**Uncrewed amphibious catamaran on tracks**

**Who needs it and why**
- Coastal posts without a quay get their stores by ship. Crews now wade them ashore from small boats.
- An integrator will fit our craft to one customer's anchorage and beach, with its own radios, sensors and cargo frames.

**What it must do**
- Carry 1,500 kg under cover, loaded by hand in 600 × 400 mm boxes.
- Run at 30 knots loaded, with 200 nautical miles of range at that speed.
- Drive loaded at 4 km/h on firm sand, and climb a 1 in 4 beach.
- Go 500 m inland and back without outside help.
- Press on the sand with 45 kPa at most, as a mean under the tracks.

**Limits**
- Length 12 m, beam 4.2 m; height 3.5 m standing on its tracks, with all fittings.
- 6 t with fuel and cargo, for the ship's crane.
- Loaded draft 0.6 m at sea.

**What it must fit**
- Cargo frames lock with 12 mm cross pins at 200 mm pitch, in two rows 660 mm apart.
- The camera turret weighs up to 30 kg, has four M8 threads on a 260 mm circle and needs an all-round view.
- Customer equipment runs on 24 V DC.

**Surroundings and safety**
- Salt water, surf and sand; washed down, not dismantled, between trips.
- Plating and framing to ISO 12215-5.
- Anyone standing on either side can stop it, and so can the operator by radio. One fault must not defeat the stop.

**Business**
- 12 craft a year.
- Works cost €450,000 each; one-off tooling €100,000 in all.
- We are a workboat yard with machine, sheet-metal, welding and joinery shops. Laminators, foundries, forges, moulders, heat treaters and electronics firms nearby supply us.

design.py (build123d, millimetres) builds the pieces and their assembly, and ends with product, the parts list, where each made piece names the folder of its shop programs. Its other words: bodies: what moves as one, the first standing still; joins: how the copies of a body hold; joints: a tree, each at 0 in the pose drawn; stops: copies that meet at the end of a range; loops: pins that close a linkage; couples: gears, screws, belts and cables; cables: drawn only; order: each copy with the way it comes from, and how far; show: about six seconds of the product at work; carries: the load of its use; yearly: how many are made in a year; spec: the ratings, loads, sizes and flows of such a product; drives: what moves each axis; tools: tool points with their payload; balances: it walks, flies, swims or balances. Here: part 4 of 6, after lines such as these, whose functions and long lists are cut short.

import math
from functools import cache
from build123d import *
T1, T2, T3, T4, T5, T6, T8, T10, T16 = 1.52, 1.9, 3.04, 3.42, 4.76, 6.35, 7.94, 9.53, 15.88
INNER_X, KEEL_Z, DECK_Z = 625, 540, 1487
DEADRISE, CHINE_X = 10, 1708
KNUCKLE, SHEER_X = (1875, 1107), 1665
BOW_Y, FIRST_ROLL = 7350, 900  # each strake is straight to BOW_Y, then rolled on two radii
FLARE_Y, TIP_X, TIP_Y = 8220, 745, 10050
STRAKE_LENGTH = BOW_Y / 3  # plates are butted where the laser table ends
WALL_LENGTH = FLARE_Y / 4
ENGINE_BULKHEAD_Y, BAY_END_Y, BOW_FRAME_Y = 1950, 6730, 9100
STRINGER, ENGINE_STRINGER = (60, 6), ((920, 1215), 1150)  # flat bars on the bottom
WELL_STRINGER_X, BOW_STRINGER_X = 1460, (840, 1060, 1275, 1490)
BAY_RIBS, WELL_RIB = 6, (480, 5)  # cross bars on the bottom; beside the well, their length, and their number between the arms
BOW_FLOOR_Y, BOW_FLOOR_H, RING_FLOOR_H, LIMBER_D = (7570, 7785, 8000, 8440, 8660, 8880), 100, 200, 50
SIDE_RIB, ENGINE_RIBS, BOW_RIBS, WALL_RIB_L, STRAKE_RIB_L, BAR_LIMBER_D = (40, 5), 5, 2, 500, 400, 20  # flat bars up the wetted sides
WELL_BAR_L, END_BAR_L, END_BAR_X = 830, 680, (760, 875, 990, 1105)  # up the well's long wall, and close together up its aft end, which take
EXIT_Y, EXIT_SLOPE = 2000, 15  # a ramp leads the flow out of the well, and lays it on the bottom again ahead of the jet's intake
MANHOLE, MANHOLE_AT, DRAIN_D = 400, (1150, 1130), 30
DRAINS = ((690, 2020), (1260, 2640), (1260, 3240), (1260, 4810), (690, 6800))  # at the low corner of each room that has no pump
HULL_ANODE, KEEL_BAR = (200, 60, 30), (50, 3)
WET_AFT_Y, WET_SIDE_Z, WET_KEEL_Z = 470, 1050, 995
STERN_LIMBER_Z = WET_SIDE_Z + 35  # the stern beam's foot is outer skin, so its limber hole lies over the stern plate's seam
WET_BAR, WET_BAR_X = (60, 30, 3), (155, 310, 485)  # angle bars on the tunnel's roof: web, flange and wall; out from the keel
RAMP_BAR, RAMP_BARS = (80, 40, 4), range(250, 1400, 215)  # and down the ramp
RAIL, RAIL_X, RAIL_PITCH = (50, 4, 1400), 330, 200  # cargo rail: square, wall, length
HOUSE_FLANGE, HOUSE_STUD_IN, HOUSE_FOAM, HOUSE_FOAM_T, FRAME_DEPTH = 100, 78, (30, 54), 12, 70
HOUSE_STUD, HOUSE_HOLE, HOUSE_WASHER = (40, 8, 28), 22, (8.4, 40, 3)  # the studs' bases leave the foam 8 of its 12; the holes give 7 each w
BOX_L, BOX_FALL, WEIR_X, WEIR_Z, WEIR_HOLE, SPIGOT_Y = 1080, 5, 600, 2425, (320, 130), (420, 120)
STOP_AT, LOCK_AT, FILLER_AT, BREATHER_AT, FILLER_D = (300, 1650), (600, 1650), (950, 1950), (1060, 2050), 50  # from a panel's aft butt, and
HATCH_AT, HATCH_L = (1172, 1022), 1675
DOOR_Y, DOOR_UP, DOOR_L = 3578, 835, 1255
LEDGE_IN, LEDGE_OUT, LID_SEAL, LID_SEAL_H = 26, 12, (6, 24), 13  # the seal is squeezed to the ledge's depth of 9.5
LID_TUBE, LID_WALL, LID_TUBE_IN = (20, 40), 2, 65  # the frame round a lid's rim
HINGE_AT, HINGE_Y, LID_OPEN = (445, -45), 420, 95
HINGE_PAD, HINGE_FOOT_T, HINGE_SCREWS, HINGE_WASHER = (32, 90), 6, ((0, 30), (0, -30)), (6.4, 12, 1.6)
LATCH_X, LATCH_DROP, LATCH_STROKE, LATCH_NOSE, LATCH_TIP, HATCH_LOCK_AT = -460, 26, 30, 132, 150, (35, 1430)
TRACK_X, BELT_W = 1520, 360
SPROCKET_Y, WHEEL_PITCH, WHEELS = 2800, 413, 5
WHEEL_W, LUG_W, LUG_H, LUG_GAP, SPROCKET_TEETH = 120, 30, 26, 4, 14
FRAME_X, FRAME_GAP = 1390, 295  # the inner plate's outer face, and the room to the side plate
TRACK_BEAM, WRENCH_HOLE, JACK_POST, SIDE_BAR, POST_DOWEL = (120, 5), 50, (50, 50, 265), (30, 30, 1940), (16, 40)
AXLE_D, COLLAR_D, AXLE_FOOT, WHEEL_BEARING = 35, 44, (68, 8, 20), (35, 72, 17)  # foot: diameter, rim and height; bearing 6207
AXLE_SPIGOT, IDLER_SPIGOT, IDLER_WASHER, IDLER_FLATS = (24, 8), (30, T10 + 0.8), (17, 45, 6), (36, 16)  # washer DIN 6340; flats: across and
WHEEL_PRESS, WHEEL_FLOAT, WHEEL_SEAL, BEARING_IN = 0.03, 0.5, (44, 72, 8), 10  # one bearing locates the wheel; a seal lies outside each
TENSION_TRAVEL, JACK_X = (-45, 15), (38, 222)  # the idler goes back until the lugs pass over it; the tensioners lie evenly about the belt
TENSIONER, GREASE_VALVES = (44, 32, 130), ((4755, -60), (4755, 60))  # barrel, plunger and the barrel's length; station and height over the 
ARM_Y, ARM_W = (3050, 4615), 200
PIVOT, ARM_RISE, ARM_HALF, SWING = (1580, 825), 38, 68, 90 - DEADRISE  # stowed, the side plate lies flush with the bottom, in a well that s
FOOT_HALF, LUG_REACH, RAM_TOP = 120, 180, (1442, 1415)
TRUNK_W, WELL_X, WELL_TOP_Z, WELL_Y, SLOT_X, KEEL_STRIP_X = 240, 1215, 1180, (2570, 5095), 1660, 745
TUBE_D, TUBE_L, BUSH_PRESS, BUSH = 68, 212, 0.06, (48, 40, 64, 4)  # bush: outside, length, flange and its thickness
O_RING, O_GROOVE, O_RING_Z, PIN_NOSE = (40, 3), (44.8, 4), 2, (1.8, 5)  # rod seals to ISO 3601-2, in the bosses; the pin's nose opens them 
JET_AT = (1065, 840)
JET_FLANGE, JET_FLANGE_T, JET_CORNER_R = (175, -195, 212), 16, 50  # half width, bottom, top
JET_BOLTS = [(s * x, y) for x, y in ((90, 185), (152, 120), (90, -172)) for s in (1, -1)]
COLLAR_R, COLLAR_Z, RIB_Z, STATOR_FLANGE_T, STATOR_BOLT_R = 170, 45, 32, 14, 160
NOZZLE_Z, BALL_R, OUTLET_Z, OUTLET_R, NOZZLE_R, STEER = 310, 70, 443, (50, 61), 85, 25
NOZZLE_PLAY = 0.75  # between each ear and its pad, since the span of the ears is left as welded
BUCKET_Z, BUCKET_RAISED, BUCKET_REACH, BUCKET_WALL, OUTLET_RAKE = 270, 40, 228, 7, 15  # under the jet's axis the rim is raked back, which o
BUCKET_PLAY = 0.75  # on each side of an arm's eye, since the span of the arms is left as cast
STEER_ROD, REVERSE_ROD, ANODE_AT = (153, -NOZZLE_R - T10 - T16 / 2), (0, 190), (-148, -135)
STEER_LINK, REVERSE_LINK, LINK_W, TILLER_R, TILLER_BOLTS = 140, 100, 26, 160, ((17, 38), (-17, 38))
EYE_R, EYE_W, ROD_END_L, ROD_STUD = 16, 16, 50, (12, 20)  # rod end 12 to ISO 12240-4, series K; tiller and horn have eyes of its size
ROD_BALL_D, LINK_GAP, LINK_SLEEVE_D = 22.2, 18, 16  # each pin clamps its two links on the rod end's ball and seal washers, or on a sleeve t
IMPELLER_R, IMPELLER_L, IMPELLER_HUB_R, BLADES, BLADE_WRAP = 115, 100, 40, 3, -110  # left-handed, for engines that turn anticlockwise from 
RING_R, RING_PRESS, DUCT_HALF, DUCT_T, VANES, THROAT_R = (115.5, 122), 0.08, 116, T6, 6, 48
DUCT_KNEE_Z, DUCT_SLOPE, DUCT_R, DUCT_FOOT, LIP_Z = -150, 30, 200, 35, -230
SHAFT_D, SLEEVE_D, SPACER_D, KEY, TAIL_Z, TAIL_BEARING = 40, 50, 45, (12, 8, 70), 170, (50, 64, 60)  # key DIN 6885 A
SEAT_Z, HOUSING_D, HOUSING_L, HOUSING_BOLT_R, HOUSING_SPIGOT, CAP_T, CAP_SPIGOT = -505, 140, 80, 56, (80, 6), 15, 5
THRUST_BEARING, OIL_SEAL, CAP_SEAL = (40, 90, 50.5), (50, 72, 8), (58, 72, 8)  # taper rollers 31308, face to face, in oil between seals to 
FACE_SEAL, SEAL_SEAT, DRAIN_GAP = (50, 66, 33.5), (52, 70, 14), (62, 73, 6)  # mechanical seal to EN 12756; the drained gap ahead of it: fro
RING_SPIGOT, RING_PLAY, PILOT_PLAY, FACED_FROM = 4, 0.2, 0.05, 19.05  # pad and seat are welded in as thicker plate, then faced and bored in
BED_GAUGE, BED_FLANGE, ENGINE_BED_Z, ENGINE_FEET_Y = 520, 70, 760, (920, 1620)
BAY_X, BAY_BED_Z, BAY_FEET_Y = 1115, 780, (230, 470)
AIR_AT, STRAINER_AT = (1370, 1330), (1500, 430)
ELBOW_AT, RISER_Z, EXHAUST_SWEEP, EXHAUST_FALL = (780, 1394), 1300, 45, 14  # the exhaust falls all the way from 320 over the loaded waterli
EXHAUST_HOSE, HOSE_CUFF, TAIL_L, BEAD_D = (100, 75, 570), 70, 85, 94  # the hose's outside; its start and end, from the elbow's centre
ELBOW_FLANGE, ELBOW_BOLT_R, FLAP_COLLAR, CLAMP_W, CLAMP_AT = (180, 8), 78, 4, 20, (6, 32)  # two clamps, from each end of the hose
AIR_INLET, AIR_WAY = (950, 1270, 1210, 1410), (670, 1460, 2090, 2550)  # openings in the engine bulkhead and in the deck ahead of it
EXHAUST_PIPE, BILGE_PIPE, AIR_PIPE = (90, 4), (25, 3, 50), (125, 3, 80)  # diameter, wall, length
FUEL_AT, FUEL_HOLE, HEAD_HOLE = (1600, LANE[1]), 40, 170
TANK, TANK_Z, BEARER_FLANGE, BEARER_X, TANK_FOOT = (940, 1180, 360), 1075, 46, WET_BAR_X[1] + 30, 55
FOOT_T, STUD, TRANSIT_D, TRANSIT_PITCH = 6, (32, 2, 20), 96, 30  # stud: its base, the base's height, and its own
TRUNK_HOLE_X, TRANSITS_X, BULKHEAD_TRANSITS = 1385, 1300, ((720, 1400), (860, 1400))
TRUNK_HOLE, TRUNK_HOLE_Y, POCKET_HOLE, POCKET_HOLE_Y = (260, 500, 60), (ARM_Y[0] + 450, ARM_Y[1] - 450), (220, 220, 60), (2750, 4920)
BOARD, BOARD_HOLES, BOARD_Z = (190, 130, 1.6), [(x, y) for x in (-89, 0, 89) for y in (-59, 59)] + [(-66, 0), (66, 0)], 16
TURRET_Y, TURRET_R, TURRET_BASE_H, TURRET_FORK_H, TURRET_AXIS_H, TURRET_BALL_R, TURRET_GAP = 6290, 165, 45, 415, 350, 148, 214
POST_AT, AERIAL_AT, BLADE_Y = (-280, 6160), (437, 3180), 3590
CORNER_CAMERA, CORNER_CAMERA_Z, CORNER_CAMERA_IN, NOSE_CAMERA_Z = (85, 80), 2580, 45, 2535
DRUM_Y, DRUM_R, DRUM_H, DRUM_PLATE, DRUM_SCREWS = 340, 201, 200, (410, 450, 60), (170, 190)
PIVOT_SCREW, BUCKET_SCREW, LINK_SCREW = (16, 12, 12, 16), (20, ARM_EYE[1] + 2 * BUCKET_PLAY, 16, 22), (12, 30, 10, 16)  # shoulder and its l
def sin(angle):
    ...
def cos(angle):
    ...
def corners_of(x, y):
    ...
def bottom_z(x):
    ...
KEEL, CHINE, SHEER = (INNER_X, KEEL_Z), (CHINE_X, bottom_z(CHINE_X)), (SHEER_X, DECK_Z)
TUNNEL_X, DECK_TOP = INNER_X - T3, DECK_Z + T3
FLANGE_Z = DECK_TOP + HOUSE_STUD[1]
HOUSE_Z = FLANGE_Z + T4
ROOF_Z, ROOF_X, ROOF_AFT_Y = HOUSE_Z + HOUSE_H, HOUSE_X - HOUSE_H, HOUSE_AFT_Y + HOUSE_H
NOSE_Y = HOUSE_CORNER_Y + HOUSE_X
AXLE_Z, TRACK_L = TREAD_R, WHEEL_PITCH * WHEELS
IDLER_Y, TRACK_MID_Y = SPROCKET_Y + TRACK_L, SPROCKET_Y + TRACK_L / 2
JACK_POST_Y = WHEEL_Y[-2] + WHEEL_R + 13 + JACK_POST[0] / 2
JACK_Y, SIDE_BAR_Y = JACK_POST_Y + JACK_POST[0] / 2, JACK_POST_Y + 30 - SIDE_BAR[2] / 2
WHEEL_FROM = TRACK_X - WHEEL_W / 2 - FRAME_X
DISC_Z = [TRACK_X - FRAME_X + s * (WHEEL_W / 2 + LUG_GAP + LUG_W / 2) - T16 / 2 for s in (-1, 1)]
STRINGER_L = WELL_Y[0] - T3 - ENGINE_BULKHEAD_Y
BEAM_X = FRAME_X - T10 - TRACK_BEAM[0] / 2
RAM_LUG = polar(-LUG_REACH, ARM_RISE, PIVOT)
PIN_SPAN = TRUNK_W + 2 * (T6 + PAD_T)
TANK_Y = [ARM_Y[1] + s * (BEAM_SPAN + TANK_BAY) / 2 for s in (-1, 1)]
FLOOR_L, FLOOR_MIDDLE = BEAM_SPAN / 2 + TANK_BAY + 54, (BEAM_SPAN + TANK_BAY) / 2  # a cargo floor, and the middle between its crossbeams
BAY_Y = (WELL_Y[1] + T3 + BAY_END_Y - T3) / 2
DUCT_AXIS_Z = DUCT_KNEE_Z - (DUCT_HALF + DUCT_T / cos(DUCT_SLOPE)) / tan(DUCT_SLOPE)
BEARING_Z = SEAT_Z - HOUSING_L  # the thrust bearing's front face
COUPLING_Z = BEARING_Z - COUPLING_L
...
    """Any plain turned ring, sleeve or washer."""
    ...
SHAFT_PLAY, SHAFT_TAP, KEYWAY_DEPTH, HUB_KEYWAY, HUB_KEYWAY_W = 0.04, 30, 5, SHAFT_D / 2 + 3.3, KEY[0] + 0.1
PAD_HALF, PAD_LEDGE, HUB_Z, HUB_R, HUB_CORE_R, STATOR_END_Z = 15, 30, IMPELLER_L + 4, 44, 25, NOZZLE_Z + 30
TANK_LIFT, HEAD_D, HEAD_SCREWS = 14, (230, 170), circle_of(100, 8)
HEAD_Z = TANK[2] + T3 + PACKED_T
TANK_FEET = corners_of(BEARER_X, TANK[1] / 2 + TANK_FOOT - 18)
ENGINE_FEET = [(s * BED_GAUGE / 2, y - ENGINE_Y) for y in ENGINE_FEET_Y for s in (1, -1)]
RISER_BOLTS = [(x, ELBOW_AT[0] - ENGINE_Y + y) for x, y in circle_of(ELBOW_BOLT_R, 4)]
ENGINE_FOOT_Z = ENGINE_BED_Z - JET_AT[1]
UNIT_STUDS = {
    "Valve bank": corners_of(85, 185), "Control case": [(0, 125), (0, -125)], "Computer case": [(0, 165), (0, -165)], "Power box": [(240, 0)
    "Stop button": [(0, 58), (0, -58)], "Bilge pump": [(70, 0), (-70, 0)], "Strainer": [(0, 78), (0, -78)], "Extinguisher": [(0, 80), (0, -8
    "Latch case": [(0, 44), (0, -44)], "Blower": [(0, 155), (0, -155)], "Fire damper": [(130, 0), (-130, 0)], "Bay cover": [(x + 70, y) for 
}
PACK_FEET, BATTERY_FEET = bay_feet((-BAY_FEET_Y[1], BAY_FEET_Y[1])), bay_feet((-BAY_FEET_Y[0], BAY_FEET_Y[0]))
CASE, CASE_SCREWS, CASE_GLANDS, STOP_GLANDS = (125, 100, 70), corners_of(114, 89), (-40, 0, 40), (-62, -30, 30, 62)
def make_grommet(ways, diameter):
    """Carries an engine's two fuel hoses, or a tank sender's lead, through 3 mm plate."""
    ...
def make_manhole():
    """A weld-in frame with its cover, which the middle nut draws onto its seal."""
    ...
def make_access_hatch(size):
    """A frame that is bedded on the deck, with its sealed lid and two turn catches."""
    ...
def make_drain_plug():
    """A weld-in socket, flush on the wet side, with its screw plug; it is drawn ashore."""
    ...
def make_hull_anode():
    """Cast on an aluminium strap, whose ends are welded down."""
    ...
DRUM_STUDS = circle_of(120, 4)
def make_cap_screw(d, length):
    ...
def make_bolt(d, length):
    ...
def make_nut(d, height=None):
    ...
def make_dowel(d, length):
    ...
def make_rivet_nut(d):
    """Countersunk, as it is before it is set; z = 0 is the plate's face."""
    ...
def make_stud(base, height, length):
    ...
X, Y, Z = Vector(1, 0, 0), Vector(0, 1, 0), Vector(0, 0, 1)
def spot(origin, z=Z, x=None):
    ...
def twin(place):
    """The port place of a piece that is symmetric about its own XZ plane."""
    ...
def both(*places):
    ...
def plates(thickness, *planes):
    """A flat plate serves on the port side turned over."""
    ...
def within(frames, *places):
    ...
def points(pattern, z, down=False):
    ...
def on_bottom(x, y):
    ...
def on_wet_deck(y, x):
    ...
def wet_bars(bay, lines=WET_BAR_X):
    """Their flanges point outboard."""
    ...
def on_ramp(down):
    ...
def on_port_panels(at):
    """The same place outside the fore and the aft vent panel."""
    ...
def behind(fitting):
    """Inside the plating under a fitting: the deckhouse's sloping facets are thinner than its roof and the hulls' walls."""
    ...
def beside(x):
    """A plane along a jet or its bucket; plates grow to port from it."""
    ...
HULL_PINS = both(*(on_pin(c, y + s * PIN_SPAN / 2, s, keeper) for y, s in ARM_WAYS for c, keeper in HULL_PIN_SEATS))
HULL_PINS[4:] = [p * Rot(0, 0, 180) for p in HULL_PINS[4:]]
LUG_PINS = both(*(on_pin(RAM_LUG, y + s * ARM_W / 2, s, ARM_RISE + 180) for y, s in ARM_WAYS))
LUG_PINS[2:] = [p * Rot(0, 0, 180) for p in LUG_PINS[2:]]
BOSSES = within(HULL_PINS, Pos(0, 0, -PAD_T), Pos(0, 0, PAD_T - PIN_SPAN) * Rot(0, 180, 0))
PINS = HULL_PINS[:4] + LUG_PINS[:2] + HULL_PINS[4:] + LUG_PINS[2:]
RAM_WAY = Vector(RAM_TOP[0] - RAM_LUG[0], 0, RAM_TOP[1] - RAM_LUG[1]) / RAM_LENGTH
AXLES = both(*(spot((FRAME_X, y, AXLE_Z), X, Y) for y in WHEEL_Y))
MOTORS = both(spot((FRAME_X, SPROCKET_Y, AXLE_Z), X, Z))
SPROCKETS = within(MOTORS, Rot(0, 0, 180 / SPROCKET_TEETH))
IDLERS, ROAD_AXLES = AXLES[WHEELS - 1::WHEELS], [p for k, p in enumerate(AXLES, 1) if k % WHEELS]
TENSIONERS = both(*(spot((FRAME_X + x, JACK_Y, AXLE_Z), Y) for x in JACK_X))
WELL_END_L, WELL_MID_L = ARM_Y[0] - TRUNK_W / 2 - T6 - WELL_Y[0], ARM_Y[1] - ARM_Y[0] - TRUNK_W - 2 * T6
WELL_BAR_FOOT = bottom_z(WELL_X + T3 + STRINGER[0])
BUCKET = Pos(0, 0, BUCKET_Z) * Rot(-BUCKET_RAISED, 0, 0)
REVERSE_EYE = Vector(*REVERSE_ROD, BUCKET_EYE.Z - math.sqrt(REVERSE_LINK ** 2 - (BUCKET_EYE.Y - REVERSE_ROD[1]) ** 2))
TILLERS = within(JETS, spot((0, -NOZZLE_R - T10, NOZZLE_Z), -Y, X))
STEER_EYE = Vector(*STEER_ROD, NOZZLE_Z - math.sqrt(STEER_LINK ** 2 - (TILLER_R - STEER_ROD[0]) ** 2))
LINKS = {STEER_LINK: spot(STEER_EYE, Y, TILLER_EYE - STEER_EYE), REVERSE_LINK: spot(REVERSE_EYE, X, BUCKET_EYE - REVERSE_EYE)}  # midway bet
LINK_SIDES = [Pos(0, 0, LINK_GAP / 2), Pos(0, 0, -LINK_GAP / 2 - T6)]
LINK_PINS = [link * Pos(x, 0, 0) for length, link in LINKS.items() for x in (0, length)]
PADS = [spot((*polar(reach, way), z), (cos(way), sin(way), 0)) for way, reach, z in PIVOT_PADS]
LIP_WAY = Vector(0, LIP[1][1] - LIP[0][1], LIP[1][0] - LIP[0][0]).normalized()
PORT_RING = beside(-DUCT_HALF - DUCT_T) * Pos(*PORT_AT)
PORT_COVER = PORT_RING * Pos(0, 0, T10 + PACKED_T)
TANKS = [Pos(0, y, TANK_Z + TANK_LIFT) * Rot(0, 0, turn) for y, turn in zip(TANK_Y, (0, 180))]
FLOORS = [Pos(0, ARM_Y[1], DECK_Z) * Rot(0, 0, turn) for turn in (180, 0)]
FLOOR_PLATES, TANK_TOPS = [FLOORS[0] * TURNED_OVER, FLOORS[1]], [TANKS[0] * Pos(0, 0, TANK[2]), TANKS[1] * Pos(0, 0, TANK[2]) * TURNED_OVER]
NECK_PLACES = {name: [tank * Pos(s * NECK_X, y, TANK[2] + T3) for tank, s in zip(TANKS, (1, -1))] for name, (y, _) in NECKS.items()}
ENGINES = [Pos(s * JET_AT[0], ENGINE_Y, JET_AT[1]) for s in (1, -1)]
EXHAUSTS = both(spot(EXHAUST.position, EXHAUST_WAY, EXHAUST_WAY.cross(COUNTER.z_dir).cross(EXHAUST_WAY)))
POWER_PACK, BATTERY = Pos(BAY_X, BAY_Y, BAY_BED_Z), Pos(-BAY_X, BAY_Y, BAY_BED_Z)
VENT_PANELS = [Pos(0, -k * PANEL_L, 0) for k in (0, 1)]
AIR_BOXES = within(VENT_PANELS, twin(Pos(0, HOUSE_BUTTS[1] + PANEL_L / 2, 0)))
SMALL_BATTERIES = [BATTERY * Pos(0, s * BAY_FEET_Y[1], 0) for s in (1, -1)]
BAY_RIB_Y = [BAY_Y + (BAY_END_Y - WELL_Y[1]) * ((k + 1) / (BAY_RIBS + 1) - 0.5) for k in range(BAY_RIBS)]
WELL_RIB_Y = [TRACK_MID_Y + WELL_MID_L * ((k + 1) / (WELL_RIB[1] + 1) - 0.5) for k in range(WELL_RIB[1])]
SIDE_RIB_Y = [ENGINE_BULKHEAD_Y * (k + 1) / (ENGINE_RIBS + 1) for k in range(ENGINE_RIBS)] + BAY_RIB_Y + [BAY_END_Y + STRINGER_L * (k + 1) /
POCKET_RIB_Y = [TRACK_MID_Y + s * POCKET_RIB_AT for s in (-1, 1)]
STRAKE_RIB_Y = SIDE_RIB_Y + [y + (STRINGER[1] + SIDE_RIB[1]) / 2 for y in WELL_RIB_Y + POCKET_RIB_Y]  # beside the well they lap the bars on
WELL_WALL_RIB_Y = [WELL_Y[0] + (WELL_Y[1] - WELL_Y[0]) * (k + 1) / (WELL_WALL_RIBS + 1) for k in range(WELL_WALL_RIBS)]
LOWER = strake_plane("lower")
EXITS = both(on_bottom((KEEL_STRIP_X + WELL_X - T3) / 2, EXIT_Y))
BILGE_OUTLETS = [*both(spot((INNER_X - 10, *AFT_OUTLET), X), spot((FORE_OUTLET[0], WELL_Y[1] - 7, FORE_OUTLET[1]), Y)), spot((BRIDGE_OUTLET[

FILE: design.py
UNITS = {
    "Valve bank": both(Pos(860, 2790, DECK_TOP)),
    "Control case": [Pos(-300, 6400, DECK_TOP)],
    "Computer case": [Pos(300, 6400, DECK_TOP)],
    "Power box": [Pos(0, 6900, DECK_TOP)],
    "Stop button": [Pos(1130, 4050, DECK_TOP)],
    "Bilge pump": [*both(on_bottom(706, 480), on_bottom(730, 5260)), on_wet_deck(BRIDGE_HAND_HOLES[0][1], 55)],
    "Strainer": both(on_bottom(*STRAINER_AT)),
    "Extinguisher": both(spot((INNER_X, 1150, 1200), X, Y)),
    "Latch case": within(LIDS, *(spot((LATCH_X, s * HINGE_Y, 0), -Z, X) for s in (1, -1))),
    "Blower": both(spot((AIR_AT[0], WELL_Y[0] - T3, AIR_AT[1]), -Y, Z)),
    "Fire damper": both(spot((sum(AIR_INLET[:2]) / 2, ENGINE_BULKHEAD_Y, sum(AIR_INLET[2:]) / 2), Y, Z)),
    "Bay cover": both(Pos(BAY_X, BAY_Y, DECK_TOP)),
}
HINGES = within(LIDS, *(Pos(HINGE_AT[0], s * HINGE_Y, HINGE_AT[1]) for s in (1, -1)))
HINGE_PADS = within(LIDS, *(Pos(LID_TUBE_X, s * HINGE_Y, -LID_TUBE[1] - T10) for s in (1, -1)))
HOUSE_STUDS = [(s * x, y) for s in (1, -1) for n in range(1, 5) for x, y in foot_studs(n)]
ROOF = Pos(0, 0, ROOF_Z + T3)
TURRET, DRUM = ROOF * Pos(0, TURRET_Y, 0), Pos(0, DRUM_Y, DECK_TOP)
CORNER = HOUSE["front"].location * Pos(*CORNER_STEM, T2)
FITTINGS = {
    "Wind sensor": [ROOF * Pos(*POST_AT)],
    "Rod aerial": both(ROOF * Pos(*AERIAL_AT)),
    "Blade aerial": [ROOF * Pos(0, BLADE_Y, 0)],
    "Aft camera": [HOUSE["aft"].location * Pos(*AFT_STEM, T2)],
    "Corner camera": [CORNER, twin(CORNER) * Rot(0, 0, 180)],
}
SERVICE_FITTINGS = {
    "Outside stop": [*on_port_panels(STOP_AT), HOUSE["side"].location * Pos(*on_panel(*STOP_AT), T2)],
    "Shore socket": on_port_panels(LOCK_AT)[:1],
    "Tank breather": on_port_panels(BREATHER_AT),
    "Release lock": [on_port_panels(LOCK_AT)[1], *both(spot((TUNNEL_X, *HATCH_LOCK_AT), -X))],
}
NOSE_CAMERA = Pos(0, NOSE_Y - (NOSE_CAMERA_Z - HOUSE_Z) / cos(45) + 2 * T2, NOSE_CAMERA_Z)
HERE = [Location()]

PLACES = {
    # Hulls
    "Aft bottom plate": plates(T5, strake_plane("bottom")),
    "Middle bottom plate": plates(T5, strake_plane("bottom")),
    "Keel strip": plates(T5, strake_plane("bottom")),
    "Fore bottom plate": plates(T5, strake_plane("bottom")),
    "Side plate": both(*(Pos(0, (k + 0.5) * STRAKE_LENGTH, 0) for k in range(3))),
    "Shoulder bottom starboard": HERE,
    "Shoulder bottom port": HERE,
    "Bow bottom starboard": HERE,
    "Bow bottom port": HERE,
    "Shoulder lower starboard": HERE,
    "Shoulder lower port": HERE,
    "Bow lower starboard": HERE,
    "Bow lower port": HERE,
    "Shoulder upper starboard": HERE,
    "Shoulder upper port": HERE,
    "Bow upper starboard": HERE,
    "Bow upper port": HERE,
    "Engine room wall": plates(T3, along(TUNNEL_X)),
    "Inner wall": plates(T3, along(TUNNEL_X), along(TUNNEL_X, WALL_LENGTH)),
    "Fore wall": plates(T3, along(TUNNEL_X)),
    "Stem wall": plates(T3, FLARE_PLANE.offset(-T3)),
    "Aft deck": plates(T3, Plane.XY.offset(DECK_Z)),
    "Aft well deck": plates(T3, Plane.XY.offset(DECK_Z)),
    "Fore well deck": plates(T3, Plane.XY.offset(DECK_Z)),
    "Bay deck": plates(T3, Plane.XY.offset(DECK_Z)),
    "Bow deck": plates(T3, Plane.XY.offset(DECK_Z)),
    "Bay cover": within(UNITS["Bay cover"], Pos(0, 0, STUD[1])),
    "Tread plate": [Pos(0, DOOR_Y, DECK_TOP)],
    "Transom": plates(T5, across(0)),
    "Engine bulkhead": plates(T3, across(ENGINE_BULKHEAD_Y)),
    "Bulkhead": plates(T3, across(WELL_Y[0])),
    "Bay bulkhead": plates(T3, across(WELL_Y[1] + T3)),
    "Bow bulkhead": plates(T3, across(BAY_END_Y)),
    "Trunk wall": plates(T6, *(across(y + d) for y in ARM_Y for d in (-TRUNK_W / 2, TRUNK_W / 2 + T6))),
    "Ring frame": plates(T3, across(BOW_Y)),
    "Collision bulkhead": plates(T3, across(FLARE_Y)),
    "Bow frame": plates(T3, across(BOW_FRAME_Y)),
    "Short well wall": plates(T3, *(along(WELL_X, y) for y in (WELL_Y[0], WELL_Y[1] - WELL_END_L))),
    "Long well wall": plates(T3, along(WELL_X, TRACK_MID_Y - WELL_MID_L / 2)),
    "Exit ramp": within(EXITS, Rot(0, -EXIT_SLOPE, 0) * Pos(0, 0, -T5)),
    "Exit cheek": within(EXITS, across(-EXIT_W / 2).location, across(EXIT_W / 2 + T3).location),
    "Exit stringer": within(EXITS, Rot(0, -EXIT_SLOPE, 0) * Pos(EXIT_SPAN / cos(EXIT_SLOPE) / 2, 0, 0)),
    "Keel bar": both(spot((INNER_X + KEEL_BAR[0] / 2, TRACK_MID_Y, KEEL_Z + 10 + KEEL_BAR[0] / 2), -Y, X)),
    "Stringer": both(on_bottom(WELL_STRINGER_X, ENGINE_BULKHEAD_Y + STRINGER_L / 2), *(on_bottom(x, BAY_END_Y + STRINGER_L / 2) for x in BOW_STRINGER_X)),
    "Engine stringer": both(*(on_bottom(x, ENGINE_BULKHEAD_Y - T3 - ENGINE_STRINGER[1] / 2) for x in ENGINE_STRINGER[0])),
    "Engine rib": both(on_bottom(JET_AT[0], ENGINE_BULKHEAD_Y - T3 - ENGINE_STRINGER[1] - STRINGER[1] / 2) * Rot(0, 0, -90)),
    "Well rib": both(*(on_bottom((WELL_X + CHINE_X) / 2 + 6, y) * Rot(0, 0, 90) for y in WELL_RIB_Y + POCKET_RIB_Y)),
    "Bay rib": both(*(on_bottom(BAY_X, y) * Rot(0, 0, -90) for y in BAY_RIB_Y)),
    "Chine rib": both(*(on_bottom(CHINE_X - CHINE_SPAN / 2, y + SIDE_RIB[1]) * Rot(0, 0, -90) for y in BAY_RIB_Y)),
    "Wall rib": both(*(spot((INNER_X, y, KEEL_Z + 20 + WALL_RIB_L / 2), X, Z) for y in SIDE_RIB_Y),
                     *(spot((INNER_X, y, KEEL_Z + 80 + WALL_RIB_L / 2), X, Z) for y in WELL_WALL_RIB_Y)),  # in the well they stand over the keel bar
    "Strake rib": both(*(spot(LOWER.from_local_coords((y, math.dist(CHINE, KNUCKLE) / 2)), -LOWER.z_dir, LOWER.y_dir) for y in STRAKE_RIB_Y)),
    "Well bar": both(*(spot((WELL_X + T3, y + STRINGER[1], WELL_BAR_FOOT + WELL_BAR_L / 2), X, Z) for y in WELL_RIB_Y)),
    "End bar": both(*(spot((x, WELL_Y[0] - T3, bottom_z(x + STRINGER[1] / 2) + EXIT_H / cos(DEADRISE) + END_BAR_L / 2), -Y, Z) for x in END_BAR_X)),
    "First bow floor": plates(T5, across(BOW_FLOOR_Y[0])),
    "Second bow floor": plates(T5, across(BOW_FLOOR_Y[1])),
    "Third bow floor": plates(T5, across(BOW_FLOOR_Y[2])),
    "Fourth bow floor": plates(T5, across(BOW_FLOOR_Y[3])),
    "Fifth bow floor": plates(T5, across(BOW_FLOOR_Y[4])),
    "Sixth bow floor": plates(T5, across(BOW_FLOOR_Y[5])),
    "Inner engine bed": both(Pos(bed_web_x(JET_AT[0], False), (ENGINE_BULKHEAD_Y - T3) / 2, ENGINE_BED_Z)),
    "Outer engine bed": both(Pos(bed_web_x(JET_AT[0], True), (ENGINE_BULKHEAD_Y - T3) / 2, ENGINE_BED_Z) * Rot(0, 0, 180)),
    "Inner bay bed": both(Pos(bed_web_x(BAY_X, False), BAY_Y, BAY_BED_Z)),
    "Outer bay bed": both(Pos(bed_web_x(BAY_X, True), BAY_Y, BAY_BED_Z) * Rot(0, 0, 180)),
    "Exhaust outlet": within(EXHAUSTS, Pos(0, 0, TAIL_FROM + TAIL_L)),
    "Exhaust tail": within(EXHAUSTS, Pos(0, 0, TAIL_FROM)),
    "Bilge outlet": BILGE_OUTLETS,
    "Air duct": [place for duct, y in zip(both(spot((AIR_AT[0], ENGINE_BULKHEAD_Y - 20, AIR_AT[1]), Y)), SPIGOT_Y) for place in (duct, AIR_BOXES[1] * spot((WEIR_X + 10, y, WEIR_Z), -X))],
    "Manhole": both(*(spot((MANHOLE_AT[0], y - T3, MANHOLE_AT[1]), -Y) for y in (BAY_END_Y, FLARE_Y))),
    "Trunk hatch": both(*(Pos(TRUNK_HOLE_X, y, DECK_TOP) for y in TRUNK_HOLE_Y)),
    "Pocket hatch": both(*(Pos(TRUNK_HOLE_X, y, DECK_TOP) for y in POCKET_HOLE_Y)),
    "Drain plug": both(*(on_bottom(*at) * Location((0, 0, -T5), (180, 0, 0)) for at in DRAINS), spot((PEAK_DRAIN[0], FLARE_Y - T3, PEAK_DRAIN[1]), -Y)),
    "Hull anode": both(spot((INNER_X, TRACK_MID_Y - 200, KEEL_Z + 230), X, Z), spot((FRAME_X + FRAME_GAP, TRACK_MID_Y, AXLE_Z - 70), -X, Y)),
    "Pin boss": BOSSES,
    # Bridge
    "Crossbeam": [Pos(0, y, 0) * Rot(0, 0, turn) for y, turn in CROSSBEAMS],
    "Light beam": [Pos(0, y, 0) * Rot(0, 0, turn) for y, turn in LIGHT_BEAMS],
    "Stern beam": [Pos(0, WET_AFT_Y + T3, 0) * Rot(0, 0, 180)],
    "Wet deck": plates(T3, facet(wet_corners(1)), facet(wet_corners(2))),
    "Fore wet deck": plates(T3, facet(wet_corners(3))),
    "Bridge ramp": [facet(RAMP).location],
    "Aft wet bar": wet_bars("Aft"),
    "Middle wet bar": wet_bars("Middle"),
    "Short wet bar": wet_bars("Short"),
    "Tank wet bar": wet_bars("Tank", WET_BAR_X[::2]),
    "Fore wet bar": wet_bars("Fore"),
    "Ramp bar": [on_ramp(down) for down in RAMP_BARS],
    "Bridge stern": HERE,
    "Aft bridge deck": [Pos(0, 0, DECK_Z)],
    "Middle bridge deck": [Pos(0, 0, DECK_Z)],
    "Fore bridge deck": [Pos(0, 0, DECK_Z)],
    "Cargo floor": FLOOR_PLATES,
    "Cargo rail": within(FLOORS, *(spot((s * RAIL_X, FLOOR_MIDDLE, T3 + RAIL[0] / 2), -Y, X) for s in (1, -1))),
    "Floor nut": within(FLOORS, *points(FLOOR_SCREWS, 0)),
    "Floor screw": within(FLOORS, *points(FLOOR_SCREWS, T3)),
    "Sender grommet": [Pos(SENDER_AT[0], ARM_Y[1] + s * SENDER_AT[1], DECK_Z) for s in (-1, 1)],
    # Deckhouse
    "House stern": [HOUSE["aft"].location],
    "House stern wing": plates(T2, HOUSE["aft"]),
    "House aft side": plates(T2, HOUSE["side"]),
    "House door side": [HOUSE["side"].location],
    "House side": [HOUSE["side"].location],
    "House vent side": within(VENT_PANELS, plates(T2, HOUSE["side"])[1]),
    "House fore side": plates(T2, HOUSE["side"]),
    "House cheek": plates(T2, HOUSE["front"]),
    "House nose": plates(T2, HOUSE["front"]),
    "Aft roof": [Pos(0, 0, ROOF_Z)],
    "Fore roof": [Pos(0, 0, ROOF_Z)],
    "House frame": plates(T3, *map(across, FRAME_Y)),
    "Inlet box": AIR_BOXES[:1],
    "Outlet box": AIR_BOXES[1:],
    "Box end": within(AIR_BOXES, across(BOX_L / 2).location, across(T1 - BOX_L / 2).location),
    "Stern flange": plates(T4, Plane.XY.offset(FLANGE_Z)),
    "Stern gasket": plates(HOUSE_FOAM_T, Plane.XY.offset(FLANGE_Z - HOUSE_FOAM_T)),
    "Aft side flange": plates(T4, Plane.XY.offset(FLANGE_Z)),
    "Aft side gasket": plates(HOUSE_FOAM_T, Plane.XY.offset(FLANGE_Z - HOUSE_FOAM_T)),
    "Fore side flange": plates(T4, Plane.XY.offset(FLANGE_Z)),
    "Fore side gasket": plates(HOUSE_FOAM_T, Plane.XY.offset(FLANGE_Z - HOUSE_FOAM_T)),
    "Nose flange": plates(T4, Plane.XY.offset(FLANGE_Z)),
    "Nose gasket": plates(HOUSE_FOAM_T, Plane.XY.offset(FLANGE_Z - HOUSE_FOAM_T)),
    "House stud": points(HOUSE_STUDS, DECK_TOP),
    "House washer": points(HOUSE_STUDS, HOUSE_Z),
    "House nut": points(HOUSE_STUDS, HOUSE_Z + HOUSE_WASHER[2]),
    # Hatches and door
    "Hatch": within(LIDS[:2], Location()),
    "Hatch rim": within(LIDS[:2], Pos(0, 0, -T10)),
    "Hatch ledge": within(LIDS[:2], Pos(0, 0, LEDGE_Z)),
    "Hatch gasket": within(LIDS[:2], Pos(0, 0, -T10)),
    "Hatch stiffener": within(LIDS[:2], *(spot((s * LID_TUBE_X, 0, -LID_TUBE[1] / 2), -Y, X) for s in (-1, 1))),
    "Door": within(LIDS[2:], Location()),
    "Door rim": within(LIDS[2:], Pos(0, 0, -T10)),
    "Door ledge": within(LIDS[2:], Pos(0, 0, LEDGE_Z)),
    "Door gasket": within(LIDS[2:], Pos(0, 0, -T10)),
    "Door stiffener": within(LIDS[2:], *(spot((s * LID_TUBE_X, 0, -LID_TUBE[1] / 2), -Y, X) for s in (-1, 1))),
    "Lid rail": [lid.location * spot((0, s * (length / 2 - LID_TUBE_IN), -LID_TUBE[1] / 2), X, Y) for lid, length in zip(LIDS, (HATCH_L, HATCH_L, DOOR_L)) for s in (1, -1)],
    "Hinge fork": HINGES[:4],
    "Hinge neck": HINGES[:4],
    "Door hinge fork": HINGES[4:],
    "Door hinge neck": HINGES[4:],
    "Hinge pad": HINGE_PADS,
    "Hinge washer": within(HINGE_PADS, *points(HINGE_SCREWS, -HINGE_FOOT_T, down=True)),
    "Hinge screw": within(HINGE_PADS, *points(HINGE_SCREWS, -HINGE_FOOT_T - HINGE_WASHER[2], down=True)),
    "Latch case": UNITS["Latch case"],
    "Latch bolt": within(UNITS["Latch case"], spot((0, 0, LATCH_DROP), X, Z)),
    # Legs
    "Arm cheek": plates(T10, *(across(y + d) for y in ARM_Y for d in (T10 - ARM_W / 2, ARM_W / 2))),
    "Arm back": plates(0, *map(across, ARM_Y)),
    "Arm front": plates(0, *map(across, ARM_Y)),
    "Pivot tube": both(*(spot((PIVOT[0], y, PIVOT[1]), Y) for y in ARM_Y)),
    "Pivot bush": both(*(spot((PIVOT[0], y + s * TUBE_L / 2, PIVOT[1]), Y * s) for y in ARM_Y for s in (-1, 1))),
    "Thrust shim": both(*(spot((PIVOT[0], y + s * (TUBE_L / 2 + BUSH[3]), PIVOT[1]), Y * s) for y in ARM_Y for s in (-1, 1))),
    "Hull pin": HULL_PINS,
    "Pin seal": within(BOSSES, Pos(0, 0, O_RING_Z)),
    "Lug pin": LUG_PINS,
    "Keeper": PINS,
    "Keeper bolt": within(PINS, *points(keeper_holes(), T6)),
    "Ram barrel": both(*(spot((RAM_TOP[0], y, RAM_TOP[1]), RAM_WAY, Y.cross(RAM_WAY)) for y in ARM_Y)),
    "Ram rod": both(*(spot((RAM_LUG[0], y, RAM_LUG[1]), RAM_WAY, Y.cross(RAM_WAY)) for y in ARM_Y)),
    # Track units
    "Track beam": both(spot((BEAM_X, TRACK_MID_Y, AXLE_Z), Y, X)),
    "Inner plate": plates(T10, along(FRAME_X - T10)),
    "Motor pad": plates(T10, along(FRAME_X - 2 * T10)),
    "Gusset": plates(T10, *(Plane((FRAME_X - T10, y, AXLE_Z + z - s * T10 / 2), X, Z * s) for y, s in GUSSET_ROOTS for z in (T10 / 2 - FOOT_HALF, FOOT_HALF - T10 / 2))),
    "Jack post": both(spot((FRAME_X, JACK_POST_Y, AXLE_Z), X, Y)),
    "Post dowel": both(spot((FRAME_X + JACK_POST[2] - POST_DOWEL[1] / 2, JACK_POST_Y, AXLE_Z), X)),
    "Track side plate": plates(T5, along(FRAME_X + FRAME_GAP)),
    "Side bar": both(spot((FRAME_X + FRAME_GAP - SIDE_BAR[0] / 2, SIDE_BAR_Y, AXLE_Z), Y, X)),
    "Idler guide": both(spot((FRAME_X + FRAME_GAP - T10, IDLER_Y + sum(TENSION_TRAVEL) / 2, AXLE_Z), X, Y)),
    "Axle": ROAD_AXLES,
    "Idler axle": IDLERS,
    "Axle bolt": [p * Location((0, 0, -T10 - TRACK_BEAM[1] if k % WHEELS else -IDLER_SPIGOT[1] - IDLER_WASHER[2]), (180, 0, 0)) for k, p in enumerate(AXLES, 1)],
    "Idler washer": within(IDLERS, Pos(0, 0, -IDLER_SPIGOT[1] - IDLER_WASHER[2])),
    "Wheel": within(AXLES, Pos(0, 0, WHEEL_FROM)),
    "Wheel bearing inner": within(AXLES, *(Pos(0, 0, z) for z in BEARING_AT)),
    "Wheel bearing outer": within(AXLES, *(Pos(0, 0, z) for z in BEARING_AT)),
    "Wheel seal": within(AXLES, Pos(0, 0, WHEEL_FROM), Pos(0, 0, WHEEL_FROM + WHEEL_W - WHEEL_SEAL[2])),
    "Middle spacer": within(AXLES, Pos(0, 0, BEARING_AT[0] + WHEEL_BEARING[2])),
    "Outer spacer": within(ROAD_AXLES, Pos(0, 0, BEARING_AT[1] + WHEEL_BEARING[2])),
    "Idler nut": within(IDLERS, Pos(0, 0, BEARING_AT[1] + WHEEL_BEARING[2])),
    "Tensioner barrel": TENSIONERS,
    "Tensioner plunger": TENSIONERS,
    "Tensioner screw": within(TENSIONERS, Location((0, 0, -JACK_POST[0]), (180, 0, 0))),
    "Grease valve": both(*(spot((FRAME_X - T10, y, AXLE_Z + z), -X) for y, z in GREASE_VALVES)),
    "Track motor": MOTORS,
    "Track hub": SPROCKETS,
    "Motor screw": within(MOTORS, *points(MOTOR_BOLTS, -2 * T10, down=True)),
    "Sprocket inner disc": within(SPROCKETS, Pos(0, 0, DISC_Z[0])),
    "Sprocket outer disc": within(SPROCKETS, Pos(0, 0, DISC_Z[1])),
    "Sprocket bar": within(SPROCKETS, *points(SPROCKET_STAYS, TRACK_X - FRAME_X)),
    "Sprocket screw": within(SPROCKETS, *points(HUB_BOLTS, DISC_Z[0] + T16)),
    "Belt": [Pos(s * TRACK_X, SPROCKET_Y, AXLE_Z) for s in (1, -1)],
    # Waterjets
    "Jet pad": within(JETS, Pos(0, 0, -T16)),
    "Intake side": within(JETS, beside(DUCT_HALF + DUCT_T)),
    "Intake port side": within(JETS, beside(-DUCT_HALF)),
    "Intake roof": within(JETS, beside(0)),
    "Intake lip": within(JETS, spot((0, LIP[0][1], LIP[0][0]), X.cross(LIP_WAY), LIP_WAY)),
    "Upper fairing": within(JETS, *plates(T3, facet(fairing_corners(True)))),
    "Lower fairing": within(JETS, *plates(T3, facet(fairing_corners(False)))),
    "Grille bar": within(JETS, *(beside(x + T6 / 2) for x in (-69, -23, 23, 69))),
    "Shaft tube": within(JETS, Location()),
    "Intake rib": within(JETS, Location((0, 0, DUCT_AXIS_Z), (-DUCT_SLOPE, 0, 0)) * Pos(0, 0, SHAFT_TUBE[0] / 2 / sin(DUCT_SLOPE) + TOE_SEAM)),
    "Bearing seat": within(JETS, Pos(0, 0, SEAT_Z + T16) * Rot(0, 180, 0)),
    "Port ring": within(JETS, PORT_RING),
    "Port gasket": within(JETS, PORT_RING * Pos(0, 0, T10)),
    "Port cover": within(JETS, PORT_COVER),
    "Cover screw": within(JETS, *(PORT_COVER * p for p in points(PORT_SCREWS, T5))),
    "Bearing housing": within(JETS, Pos(0, 0, BEARING_Z)),
    "Bearing cap": within(JETS, Pos(0, 0, BEARING_Z - CAP_T)),
    "Housing screw": within(JETS, *points(HOUSING_BOLTS, BEARING_Z - CAP_T, down=True)),
    "Thrust bearing inner": within(JETS, Pos(0, 0, BEARING_Z)),
    "Thrust bearing outer": within(JETS, Pos(0, 0, BEARING_Z)),

    "Oil seal": within(JETS, Pos(0, 0, BEARING_Z + DRAIN_GAP[0] - OIL_SEAL[2])),
    "Cap seal": within(JETS, Pos(0, 0, BEARING_Z - CAP_T + 1)),
    "Oil plug": within(JETS, spot((0, HOUSING_D / 2, BEARING_Z + THRUST_BEARING[2] / 2), Y)),
    "Seal seat": within(JETS, Pos(0, 0, BEARING_Z + DRAIN_GAP[1])),
    "Water seal": within(JETS, Pos(0, 0, BEARING_Z + DRAIN_GAP[1] + SEAL_SEAT[2])),
    "Jet shaft": within(JETS, Location()),
    "Shaft sleeve": within(JETS, Pos(0, 0, BEARING_Z + THRUST_BEARING[2]), Pos(0, 0, IMPELLER_L)),
    "Shaft spacer": within(JETS, Pos(0, 0, -SPACER_L)),
    "Shaft key": within(JETS, *(Pos(SHAFT_D / 2 - KEYWAY_DEPTH, 0, z) for z in KEY_Z)),
    "Shaft washer": within(JETS, Pos(0, 0, TAIL_Z), Location((0, 0, SHAFT_FRONT_Z), (180, 0, 0))),
    "Shaft screw": within(JETS, Pos(0, 0, TAIL_Z + 8), Location((0, 0, SHAFT_FRONT_Z - 8), (180, 0, 0))),
    "Coupling": within(JETS, Pos(0, 0, COUPLING_Z)),
    "Coupling bolt": within(JETS, *points(COUPLING_BOLTS, COUPLING_Z + 14)),
    "Impeller": within(JETS, Location()),
    "Impeller housing": within(JETS, Location()),
    "Wear ring": within(JETS, Pos(0, 0, -RING_SPIGOT)),
    "Jet bolt": within(JETS, *points(JET_BOLTS, JET_FLANGE_T)),
    "Stator": within(JETS, Location()),
    "Tail bearing": within(JETS, Pos(0, 0, HUB_Z + 2)),
    "Stator screw": within(JETS, *points(STATOR_BOLTS, COLLAR_Z + STATOR_FLANGE_T)),
    "Nozzle": within(JETS, Pos(0, 0, NOZZLE_Z)),
    "Nozzle ear": within(JETS, spot((0, NOZZLE_R + T10, NOZZLE_Z), -Y, X)),
    "Tiller ear": within(JETS, spot((0, -NOZZLE_R, NOZZLE_Z), -Y, X)),
    "Tiller": TILLERS,
    "Tiller bolt": within(TILLERS, *points(TILLER_BOLTS, T16)),
    "Bucket": within(JETS, BUCKET * Pos(0, 0, BUCKET_REACH)),
    "Bucket bush": within(JETS, *(p * Pos(0, 0, BUCKET_PLAY) for p in PADS[:2])),
    "Bucket screw": within(JETS, *PADS[:2]),
    "Jet bush": within(JETS, *(p * Pos(0, 0, NOZZLE_PLAY) for p in PADS[2:])),
    "Pivot screw": within(JETS, *PADS[2:]),
    "Steering link": within(within(JETS, LINKS[STEER_LINK]), *LINK_SIDES),
    "Reverse link": within(within(JETS, LINKS[REVERSE_LINK]), *LINK_SIDES),
    "Link bush": within(JETS, *(link * Pos(length, 0, -EYE_W / 2) for length, link in LINKS.items())),
    "Link sleeve": within(JETS, *(link * Pos(length, 0, -LINK_GAP / 2) for length, link in LINKS.items())),
    "Link screw": within(within(JETS, *LINK_PINS), Pos(0, 0, LINK_GAP / 2 + T6 - LINK_SCREW[1])),
    "Link nut": within(within(JETS, *LINK_PINS), *points([(0, 0)], -LINK_GAP / 2 - T6, down=True)),
    "Jet cylinder": within(JETS, *points((STEER_ROD, REVERSE_ROD), -T16)),
    "Jet rod": within(JETS, spot(STEER_EYE, Z, Y), Pos(REVERSE_EYE)),
    "Rod end": within(JETS, spot(STEER_EYE, Z, Y), Pos(REVERSE_EYE)),
    "Rod end ball": within(JETS, *LINKS.values()),
    "Anode": within(JETS, Pos(*ANODE_AT, JET_FLANGE_T)),
    "Anode screw": within(JETS, Pos(*ANODE_AT, JET_FLANGE_T + 20)),
    # Engines, tanks and hydraulics
    "Engine": ENGINES,
    "Engine output": within(JETS, Pos(0, 0, COUPLING_Z)),
    "Engine nut": within(ENGINES, *points(ENGINE_FEET, ENGINE_FOOT_Z)),
    "Engine bolt": within(ENGINES, *points(ENGINE_FEET, ENGINE_FOOT_Z + 8)),
    "Tank bearer": [place for y in TANK_Y for place in both(Pos(WET_BAR_X[1], y, TANK_Z))],
    "Tank tub": TANKS,
    "Tank end": within(TANKS, Pos(0, TANK[1] / 2, 0), Rot(0, 0, 180) * Pos(0, TANK[1] / 2, 0)),
    "Tank baffle": within(TANKS, *(across(s * TANK[1] / 6).location for s in (1, -1))),
    "Tank top": TANK_TOPS,
    "Tank ring": within(TANKS, Pos(0, 0, TANK[2] - T10)),
    "Filler neck": NECK_PLACES["Filler neck"],
    "Vent neck": NECK_PLACES["Vent neck"],
    "Tank head": within(TANKS, Pos(0, 0, HEAD_Z)),
    "Head gasket": within(TANKS, Pos(0, 0, TANK[2] + T3)),
    "Head screw": within(TANKS, *points(HEAD_SCREWS, HEAD_Z + 4)),
    "Tank nut": within(TANKS, *points(TANK_FEET, -TANK_LIFT)),
    "Tank screw": within(TANKS, *points(TANK_FEET, T4 - TANK_LIFT)),
    "Power pack": [POWER_PACK],
    "Traction battery": [BATTERY],
    "Service battery": SMALL_BATTERIES,
    "Bay nut": [*within([POWER_PACK], *points(PACK_FEET, 0)), *within([BATTERY], *points(BATTERY_FEET + PACK_FEET, 0))],
    "Bay screw": [*within([POWER_PACK], *points(PACK_FEET, FOOT_T)), *within([BATTERY], *points(BATTERY_FEET + PACK_FEET, FOOT_T))],
    "Valve bank": UNITS["Valve bank"],
    "Bilge pump": UNITS["Bilge pump"],
    "Strainer": UNITS["Strainer"],
    "Extinguisher": UNITS["Extinguisher"],
    "Blower": UNITS["Blower"],
    "Fire damper": UNITS["Fire damper"],
    "Fuel grommet": both(spot((TUNNEL_X, *FUEL_AT), X, Z)),
    "Exhaust flap": within(EXHAUSTS, Pos(0, 0, TAIL_FROM)),
    "Exhaust elbow": both(spot((JET_AT[0], ELBOW_AT[0], RISER_Z), Z, (EXHAUST_WAY.X, EXHAUST_WAY.Y, 0))),
    "Elbow screw": within(ENGINES, *points(RISER_BOLTS, RISER_Z - JET_AT[1] + ELBOW_FLANGE[1])),
    "Exhaust hose": within(EXHAUSTS, Pos(0, 0, sum(EXHAUST_HOSE[1:]) / 2)),
    "Hose clamp": within(EXHAUSTS, *(Location((0, 0, z), (0, 0, 180)) for at in CLAMP_AT for z in (EXHAUST_HOSE[1] + at, EXHAUST_HOSE[2] - CLAMP_W - at))),
    "Bilge valve": BILGE_OUTLETS,
    "Cable transit": both(*(Pos(TRANSITS_X, y, DECK_Z) for y in ARM_Y), *(spot((x, ENGINE_BULKHEAD_Y - T3, z), Y, X) for x, z in BULKHEAD_TRANSITS)),
    # Controls
    "Computer case": UNITS["Computer case"],
    "Power box": UNITS["Power box"],
    "Stop button": UNITS["Stop button"],
    "Control case": UNITS["Control case"],
    "Control lid": within(UNITS["Control case"], Pos(0, 0, CASE[2])),
    "Lid screw": within(UNITS["Control case"], *points(CASE_SCREWS, CASE[2] + 4)),
    "Drive controller": within(UNITS["Control case"], Pos(0, 0, BOARD_Z)),
    "Board screw": within(UNITS["Control case"], *points(BOARD_HOLES, BOARD_Z + BOARD[2])),
    "Unit stud": [p for name, frames in UNITS.items() for p in within(frames, *points(UNIT_STUDS[name], 0))],
    "Unit nut": [p for name, frames in UNITS.items() for p in within(frames, *points(UNIT_STUDS[name], STUD[1] + T1 if name == "Bay cover" else FOOT_T))],
    # Fittings
    "Turret base": [TURRET],
    "Turret fork": [TURRET],
    "Turret ball": [TURRET * Pos(0, 0, TURRET_AXIS_H)],
    "Turret screw": within([TURRET], *points(TURRET_SCREWS, -T3, down=True)),
    "Wind sensor": FITTINGS["Wind sensor"],
    "Rod aerial": FITTINGS["Rod aerial"],
    "Blade aerial": FITTINGS["Blade aerial"],
    "Aft camera": FITTINGS["Aft camera"],
    "Corner camera": FITTINGS["Corner camera"],
    "Outside stop": SERVICE_FITTINGS["Outside stop"],
    "Shore socket": SERVICE_FITTINGS["Shore socket"],
    "Tank breather": SERVICE_FITTINGS["Tank breather"],
    "Release lock": SERVICE_FITTINGS["Release lock"],
    "Fuel filler": on_port_panels(FILLER_AT),
    "Stem nut": [behind(p) for frames in (FITTINGS | SERVICE_FITTINGS).values() for p in frames],
    "Nose camera": [NOSE_CAMERA],
    "Drum plate": [DRUM],
    "Drum": [DRUM * Pos(0, 0, T8)],
    "Drum screw": within([DRUM], *points(DRUM_STUDS, 0, down=True)),
    "Plate nut": within([DRUM], *points(corners_of(*DRUM_SCREWS), 0)),
    "Plate screw": within([DRUM], *points(corners_of(*DRUM_SCREWS), T8)),
}


def copies(name, piece):
    return [place * piece for place in PLACES[name]]


if __name__ == "__main__":
    assembly = Compound(children=[
        *copies("Aft bottom plate", make_bottom_plate(1)),  # Aft bottom plate
        *copies("Middle bottom plate", make_bottom_plate(2, (WELL_X - T3, CHINE_X))),  # Middle bottom plate
        *copies("Keel strip", make_bottom_plate(2, (INNER_X, KEEL_STRIP_X))),  # Keel strip
        *copies("Fore bottom plate", make_bottom_plate(3)),  # Fore bottom plate
        *copies("Side plate", make_side_plate()),  # Side plate
        *copies("Shoulder bottom starboard", make_bow_plate("bottom", 1)),  # Shoulder bottom starboard
        *copies("Shoulder bottom port", make_bow_plate("bottom", 1, port=True)),  # Shoulder bottom port
        *copies("Bow bottom starboard", make_bow_plate("bottom", 2)),  # Bow bottom starboard
        *copies("Bow bottom port", make_bow_plate("bottom", 2, port=True)),  # Bow bottom port
        *copies("Shoulder lower starboard", make_bow_plate("lower", 1)),  # Shoulder lower starboard
        *copies("Shoulder lower port", make_bow_plate("lower", 1, port=True)),  # Shoulder lower port
        *copies("Bow lower starboard", make_bow_plate("lower", 2)),  # Bow lower starboard
        *copies("Bow lower port", make_bow_plate("lower", 2, port=True)),  # Bow lower port
        *copies("Shoulder upper starboard", make_bow_plate("upper", 1)),  # Shoulder upper starboard
        *copies("Shoulder upper port", make_bow_plate("upper", 1, port=True)),  # Shoulder upper port
        *copies("Bow upper starboard", make_bow_plate("upper", 2)),  # Bow upper starboard
        *copies("Bow upper port", make_bow_plate("upper", 2, port=True)),  # Bow upper port
        *copies("Engine room wall", make_inner_wall(1)),  # Engine room wall
        *copies("Inner wall", make_inner_wall(2)),  # Inner wall
        *copies("Fore wall", make_inner_wall(4)),  # Fore wall
        *copies("Stem wall", make_stem_wall()),  # Stem wall
        *copies("Aft deck", make_deck_plate(1)),  # Aft deck
        *copies("Aft well deck", make_deck_plate(2)),  # Aft well deck
        *copies("Fore well deck", make_deck_plate(3)),  # Fore well deck
        *copies("Bay deck", make_deck_plate(4)),  # Bay deck
        *copies("Bow deck", make_deck_plate(5)),  # Bow deck
        *copies("Bay cover", make_bay_cover()),  # Bay cover
        *copies("Tread plate", make_tread_plate()),  # Tread plate
        *copies("Transom", make_transom()),  # Transom
        *copies("Engine bulkhead", make_bulkhead("engine")),  # Engine bulkhead
        *copies("Bulkhead", make_bulkhead("well")),  # Bulkhead
        *copies("Bay bulkhead", make_bulkhead("bay")),  # Bay bulkhead
        *copies("Bow bulkhead", make_bulkhead("bow")),  # Bow bulkhead
        *copies("Trunk wall", make_trunk_wall()),  # Trunk wall
        *copies("Ring frame", make_bow_frame(BOW_Y, RING_FLOOR_H)),  # Ring frame
        *copies("Collision bulkhead", make_bow_frame(FLARE_Y)),  # Collision bulkhead
        *copies("Bow frame", make_bow_frame(BOW_FRAME_Y, FRAME_DEPTH)),  # Bow frame
        *copies("Short well wall", make_well_wall(WELL_END_L)),  # Short well wall
        *copies("Long well wall", make_well_wall(WELL_MID_L)),  # Long well wall
        *copies("Exit ramp", make_exit_ramp()),  # Exit ramp
        *copies("Exit cheek", make_exit_cheek()),  # Exit cheek
        *copies("Exit stringer", make_cross_bar(EXIT_SPAN, slope=EXIT_SLOPE)),  # Exit stringer
        *copies("Keel bar", make_keel_bar()),  # Keel bar
        *copies("Stringer", make_stringer(STRINGER_L, limbers=True)),  # Stringer
        *copies("Engine stringer", make_stringer(ENGINE_STRINGER[1], limbers=True)),  # Engine stringer
        *copies("Engine rib", make_cross_bar(BED_SPAN - 2 * T6)),  # Engine rib
        *copies("Well rib", make_stringer(WELL_RIB[0])),  # Well rib
        *copies("Bay rib", make_cross_bar(BED_SPAN - 2 * T5)),  # Bay rib
        *copies("Chine rib", make_cross_bar(CHINE_SPAN, SIDE_RIB)),  # Chine rib
        *copies("Wall rib", make_stringer(WALL_RIB_L, SIDE_RIB)),  # Wall rib
        *copies("Strake rib", make_stringer(STRAKE_RIB_L, SIDE_RIB)),  # Strake rib
        *copies("Well bar", make_stringer(WELL_BAR_L)),  # Well bar
        *copies("End bar", make_stringer(END_BAR_L)),  # End bar
        *copies("First bow floor", make_bow_floor(BOW_FLOOR_Y[0])),  # First bow floor
        *copies("Second bow floor", make_bow_floor(BOW_FLOOR_Y[1])),  # Second bow floor
        *copies("Third bow floor", make_bow_floor(BOW_FLOOR_Y[2])),  # Third bow floor
        *copies("Fourth bow floor", make_bow_floor(BOW_FLOOR_Y[3])),  # Fourth bow floor
        *copies("Fifth bow floor", make_bow_floor(BOW_FLOOR_Y[4])),  # Fifth bow floor
        *copies("Sixth bow floor", make_bow_floor(BOW_FLOOR_Y[5])),  # Sixth bow floor
        *copies("Inner engine bed", make_bed(engine=True, outer=False)),  # Inner engine bed
        *copies("Outer engine bed", make_bed(engine=True, outer=True)),  # Outer engine bed
        *copies("Inner bay bed", make_bed(engine=False, outer=False)),  # Inner bay bed
        *copies("Outer bay bed", make_bed(engine=False, outer=True)),  # Outer bay bed
        *copies("Exhaust outlet", make_exhaust_outlet()),  # Exhaust outlet
        *copies("Exhaust tail", make_exhaust_tail()),  # Exhaust tail
        *copies("Bilge outlet", make_pipe(*BILGE_PIPE)),  # Bilge outlet
        *copies("Air duct", make_pipe(*AIR_PIPE)),  # Air duct
        *copies("Manhole", make_manhole()),  # Manhole
        *copies("Trunk hatch", make_access_hatch(TRUNK_HOLE)),  # Trunk hatch
        *copies("Pocket hatch", make_access_hatch(POCKET_HOLE)),  # Pocket hatch
        *copies("Drain plug", make_drain_plug()),  # Drain plug
        *copies("Hull anode", make_hull_anode()),  # Hull anode
        *copies("Pin boss", make_boss()),  # Pin boss
        *copies("Crossbeam", make_crossbeam(T5)),  # Crossbeam
        *copies("Light beam", make_crossbeam(T3)),  # Light beam
        *copies("Stern beam", make_crossbeam(T3, STERN_LIMBER_Z)),  # Stern beam
        *copies("Wet deck", make_wet_deck(1)),  # Wet deck
        *copies("Fore wet deck", make_wet_deck(3)),  # Fore wet deck
        *copies("Bridge ramp", make_bridge_ramp()),  # Bridge ramp
        *copies("Aft wet bar", make_wet_bar("Aft")),  # Aft wet bar
        *copies("Middle wet bar", make_wet_bar("Middle")),  # Middle wet bar
        *copies("Short wet bar", make_wet_bar("Short")),  # Short wet bar
        *copies("Tank wet bar", make_wet_bar("Tank")),  # Tank wet bar
        *copies("Fore wet bar", make_wet_bar("Fore")),  # Fore wet bar
        *copies("Ramp bar", make_angle_bar(2 * TUNNEL_X, RAMP_BAR)),  # Ramp bar
        *copies("Bridge stern", make_bridge_stern()),  # Bridge stern
        *copies("Aft bridge deck", make_bridge_deck(1)),  # Aft bridge deck
        *copies("Middle bridge deck", make_bridge_deck(2)),  # Middle bridge deck
        *copies("Fore bridge deck", make_bridge_deck(3)),  # Fore bridge deck
        *copies("Cargo floor", make_cargo_floor()),  # Cargo floor
        *copies("Cargo rail", make_cargo_rail()),  # Cargo rail
        *copies("Floor nut", make_rivet_nut(8)),  # Floor nut
        *copies("Floor screw", make_cap_screw(8, 25)),  # Floor screw
        *copies("Sender grommet", make_grommet([0], 6.5)),  # Sender grommet
        *copies("House stern", make_house_aft(middle=True)),  # House stern
        *copies("House stern wing", make_house_aft(middle=False)),  # House stern wing
        *copies("House aft side", make_house_side(1)),  # House aft side
        *copies("House door side", make_house_side(2, door=True)),  # House door side
        *copies("House side", make_house_side(3)),  # House side
        *copies("House vent side", make_house_vent_side()),  # House vent side
        *copies("House fore side", make_house_side(4)),  # House fore side
        *copies("House cheek", make_house_front(nose=False)),  # House cheek
        *copies("House nose", make_house_front(nose=True)),  # House nose
        *copies("Aft roof", make_roof(1)),  # Aft roof
        *copies("Fore roof", make_roof(2)),  # Fore roof
        *copies("House frame", make_house_frame()),  # House frame
        *copies("Inlet box", make_air_box(inlet=True)),  # Inlet box
        *copies("Outlet box", make_air_box(inlet=False)),  # Outlet box
        *copies("Box end", make_box_end()),  # Box end
        *copies("Stern flange", make_house_flange(1)),  # Stern flange
        *copies("Stern gasket", make_house_gasket(1)),  # Stern gasket
        *copies("Aft side flange", make_house_flange(2)),  # Aft side flange
        *copies("Aft side gasket", make_house_gasket(2)),  # Aft side gasket
        *copies("Fore side flange", make_house_flange(3)),  # Fore side flange
        *copies("Fore side gasket", make_house_gasket(3)),  # Fore side gasket
        *copies("Nose flange", make_house_flange(4)),  # Nose flange
        *copies("Nose gasket", make_house_gasket(4)),  # Nose gasket
        *copies("House stud", make_stud(*HOUSE_STUD)),  # House stud
        *copies("House washer", make_ring(*HOUSE_WASHER, 0.1)),  # House washer
        *copies("House nut", make_nut(8)),  # House nut
        *copies("Hatch", make_lid(HATCH_L, T3)),  # Hatch
        *copies("Hatch rim", make_lid_ring(HATCH_L, -LEDGE_OUT, 0, T10)),  # Hatch rim
        *copies("Hatch ledge", make_lid_ring(HATCH_L, -LEDGE_OUT, LEDGE_IN, T4)),  # Hatch ledge
        *copies("Hatch gasket", make_lid_seal(HATCH_L)),  # Hatch gasket
        *copies("Hatch stiffener", make_lid_stiffener(HATCH_L)),  # Hatch stiffener
        *copies("Door", make_lid(DOOR_L, T2)),  # Door
        *copies("Door rim", make_lid_ring(DOOR_L, -LEDGE_OUT, 0, T10)),  # Door rim
        *copies("Door ledge", make_lid_ring(DOOR_L, -LEDGE_OUT, LEDGE_IN, T4)),  # Door ledge
        *copies("Door gasket", make_lid_seal(DOOR_L)),  # Door gasket
        *copies("Door stiffener", make_lid_stiffener(DOOR_L)),  # Door stiffener
        *copies("Lid rail", make_lid_rail()),  # Lid rail
        *copies("Hinge fork", make_hinge_bracket()),  # Hinge fork
        *copies("Hinge neck", make_hinge_neck()),  # Hinge neck
        *copies("Door hinge fork", make_hinge_bracket()),  # Door hinge fork
        *copies("Door hinge neck", make_hinge_neck()),  # Door hinge neck
        *copies("Hinge pad", make_hinge_pad()),  # Hinge pad
        *copies("Hinge washer", make_ring(*HINGE_WASHER, 0.1)),  # Hinge washer
        *copies("Hinge screw", make_cap_screw(6, 16)),  # Hinge screw
        *copies("Latch case", make_latch_case()),  # Latch case
        *copies("Latch bolt", make_latch_bolt()),  # Latch bolt
        *copies("Arm cheek", make_arm_cheek()),  # Arm cheek
        *copies("Arm back", make_arm_web(front=False)),  # Arm back
        *copies("Arm front", make_arm_web(front=True)),  # Arm front
        *copies("Pivot tube", make_pivot_tube()),  # Pivot tube
        *copies("Pivot bush", make_pivot_bush()),  # Pivot bush
        *copies("Thrust shim", make_flange(SHIM, [], 0, T3)),  # Thrust shim
        *copies("Hull pin", make_pin(PIN_SPAN)),  # Hull pin
        *copies("Pin seal", make_o_ring()),  # Pin seal
        *copies("Lug pin", make_pin(ARM_W)),  # Lug pin
        *copies("Keeper", make_keeper()),  # Keeper
        *copies("Keeper bolt", make_bolt(8, 16)),  # Keeper bolt
        *copies("Ram barrel", make_ram_barrel()),  # Ram barrel
        *copies("Ram rod", make_ram_rod()),  # Ram rod
        *copies("Track beam", make_track_beam()),  # Track beam
        *copies("Inner plate", make_inner_plate()),  # Inner plate
        *copies("Motor pad", make_motor_pad()),  # Motor pad
        *copies("Gusset", make_gusset()),  # Gusset
        *copies("Jack post", make_jack_post()),  # Jack post
        *copies("Post dowel", make_dowel(*POST_DOWEL)),  # Post dowel
        *copies("Track side plate", make_track_side_plate()),  # Track side plate
        *copies("Side bar", make_side_bar()),  # Side bar
        *copies("Idler guide", make_idler_guide()),  # Idler guide
        *copies("Axle", make_axle(AXLE_SPIGOT)),  # Axle
        *copies("Idler axle", make_axle(IDLER_SPIGOT)),  # Idler axle
        *copies("Axle bolt", make_cap_screw(16, 300)),  # Axle bolt
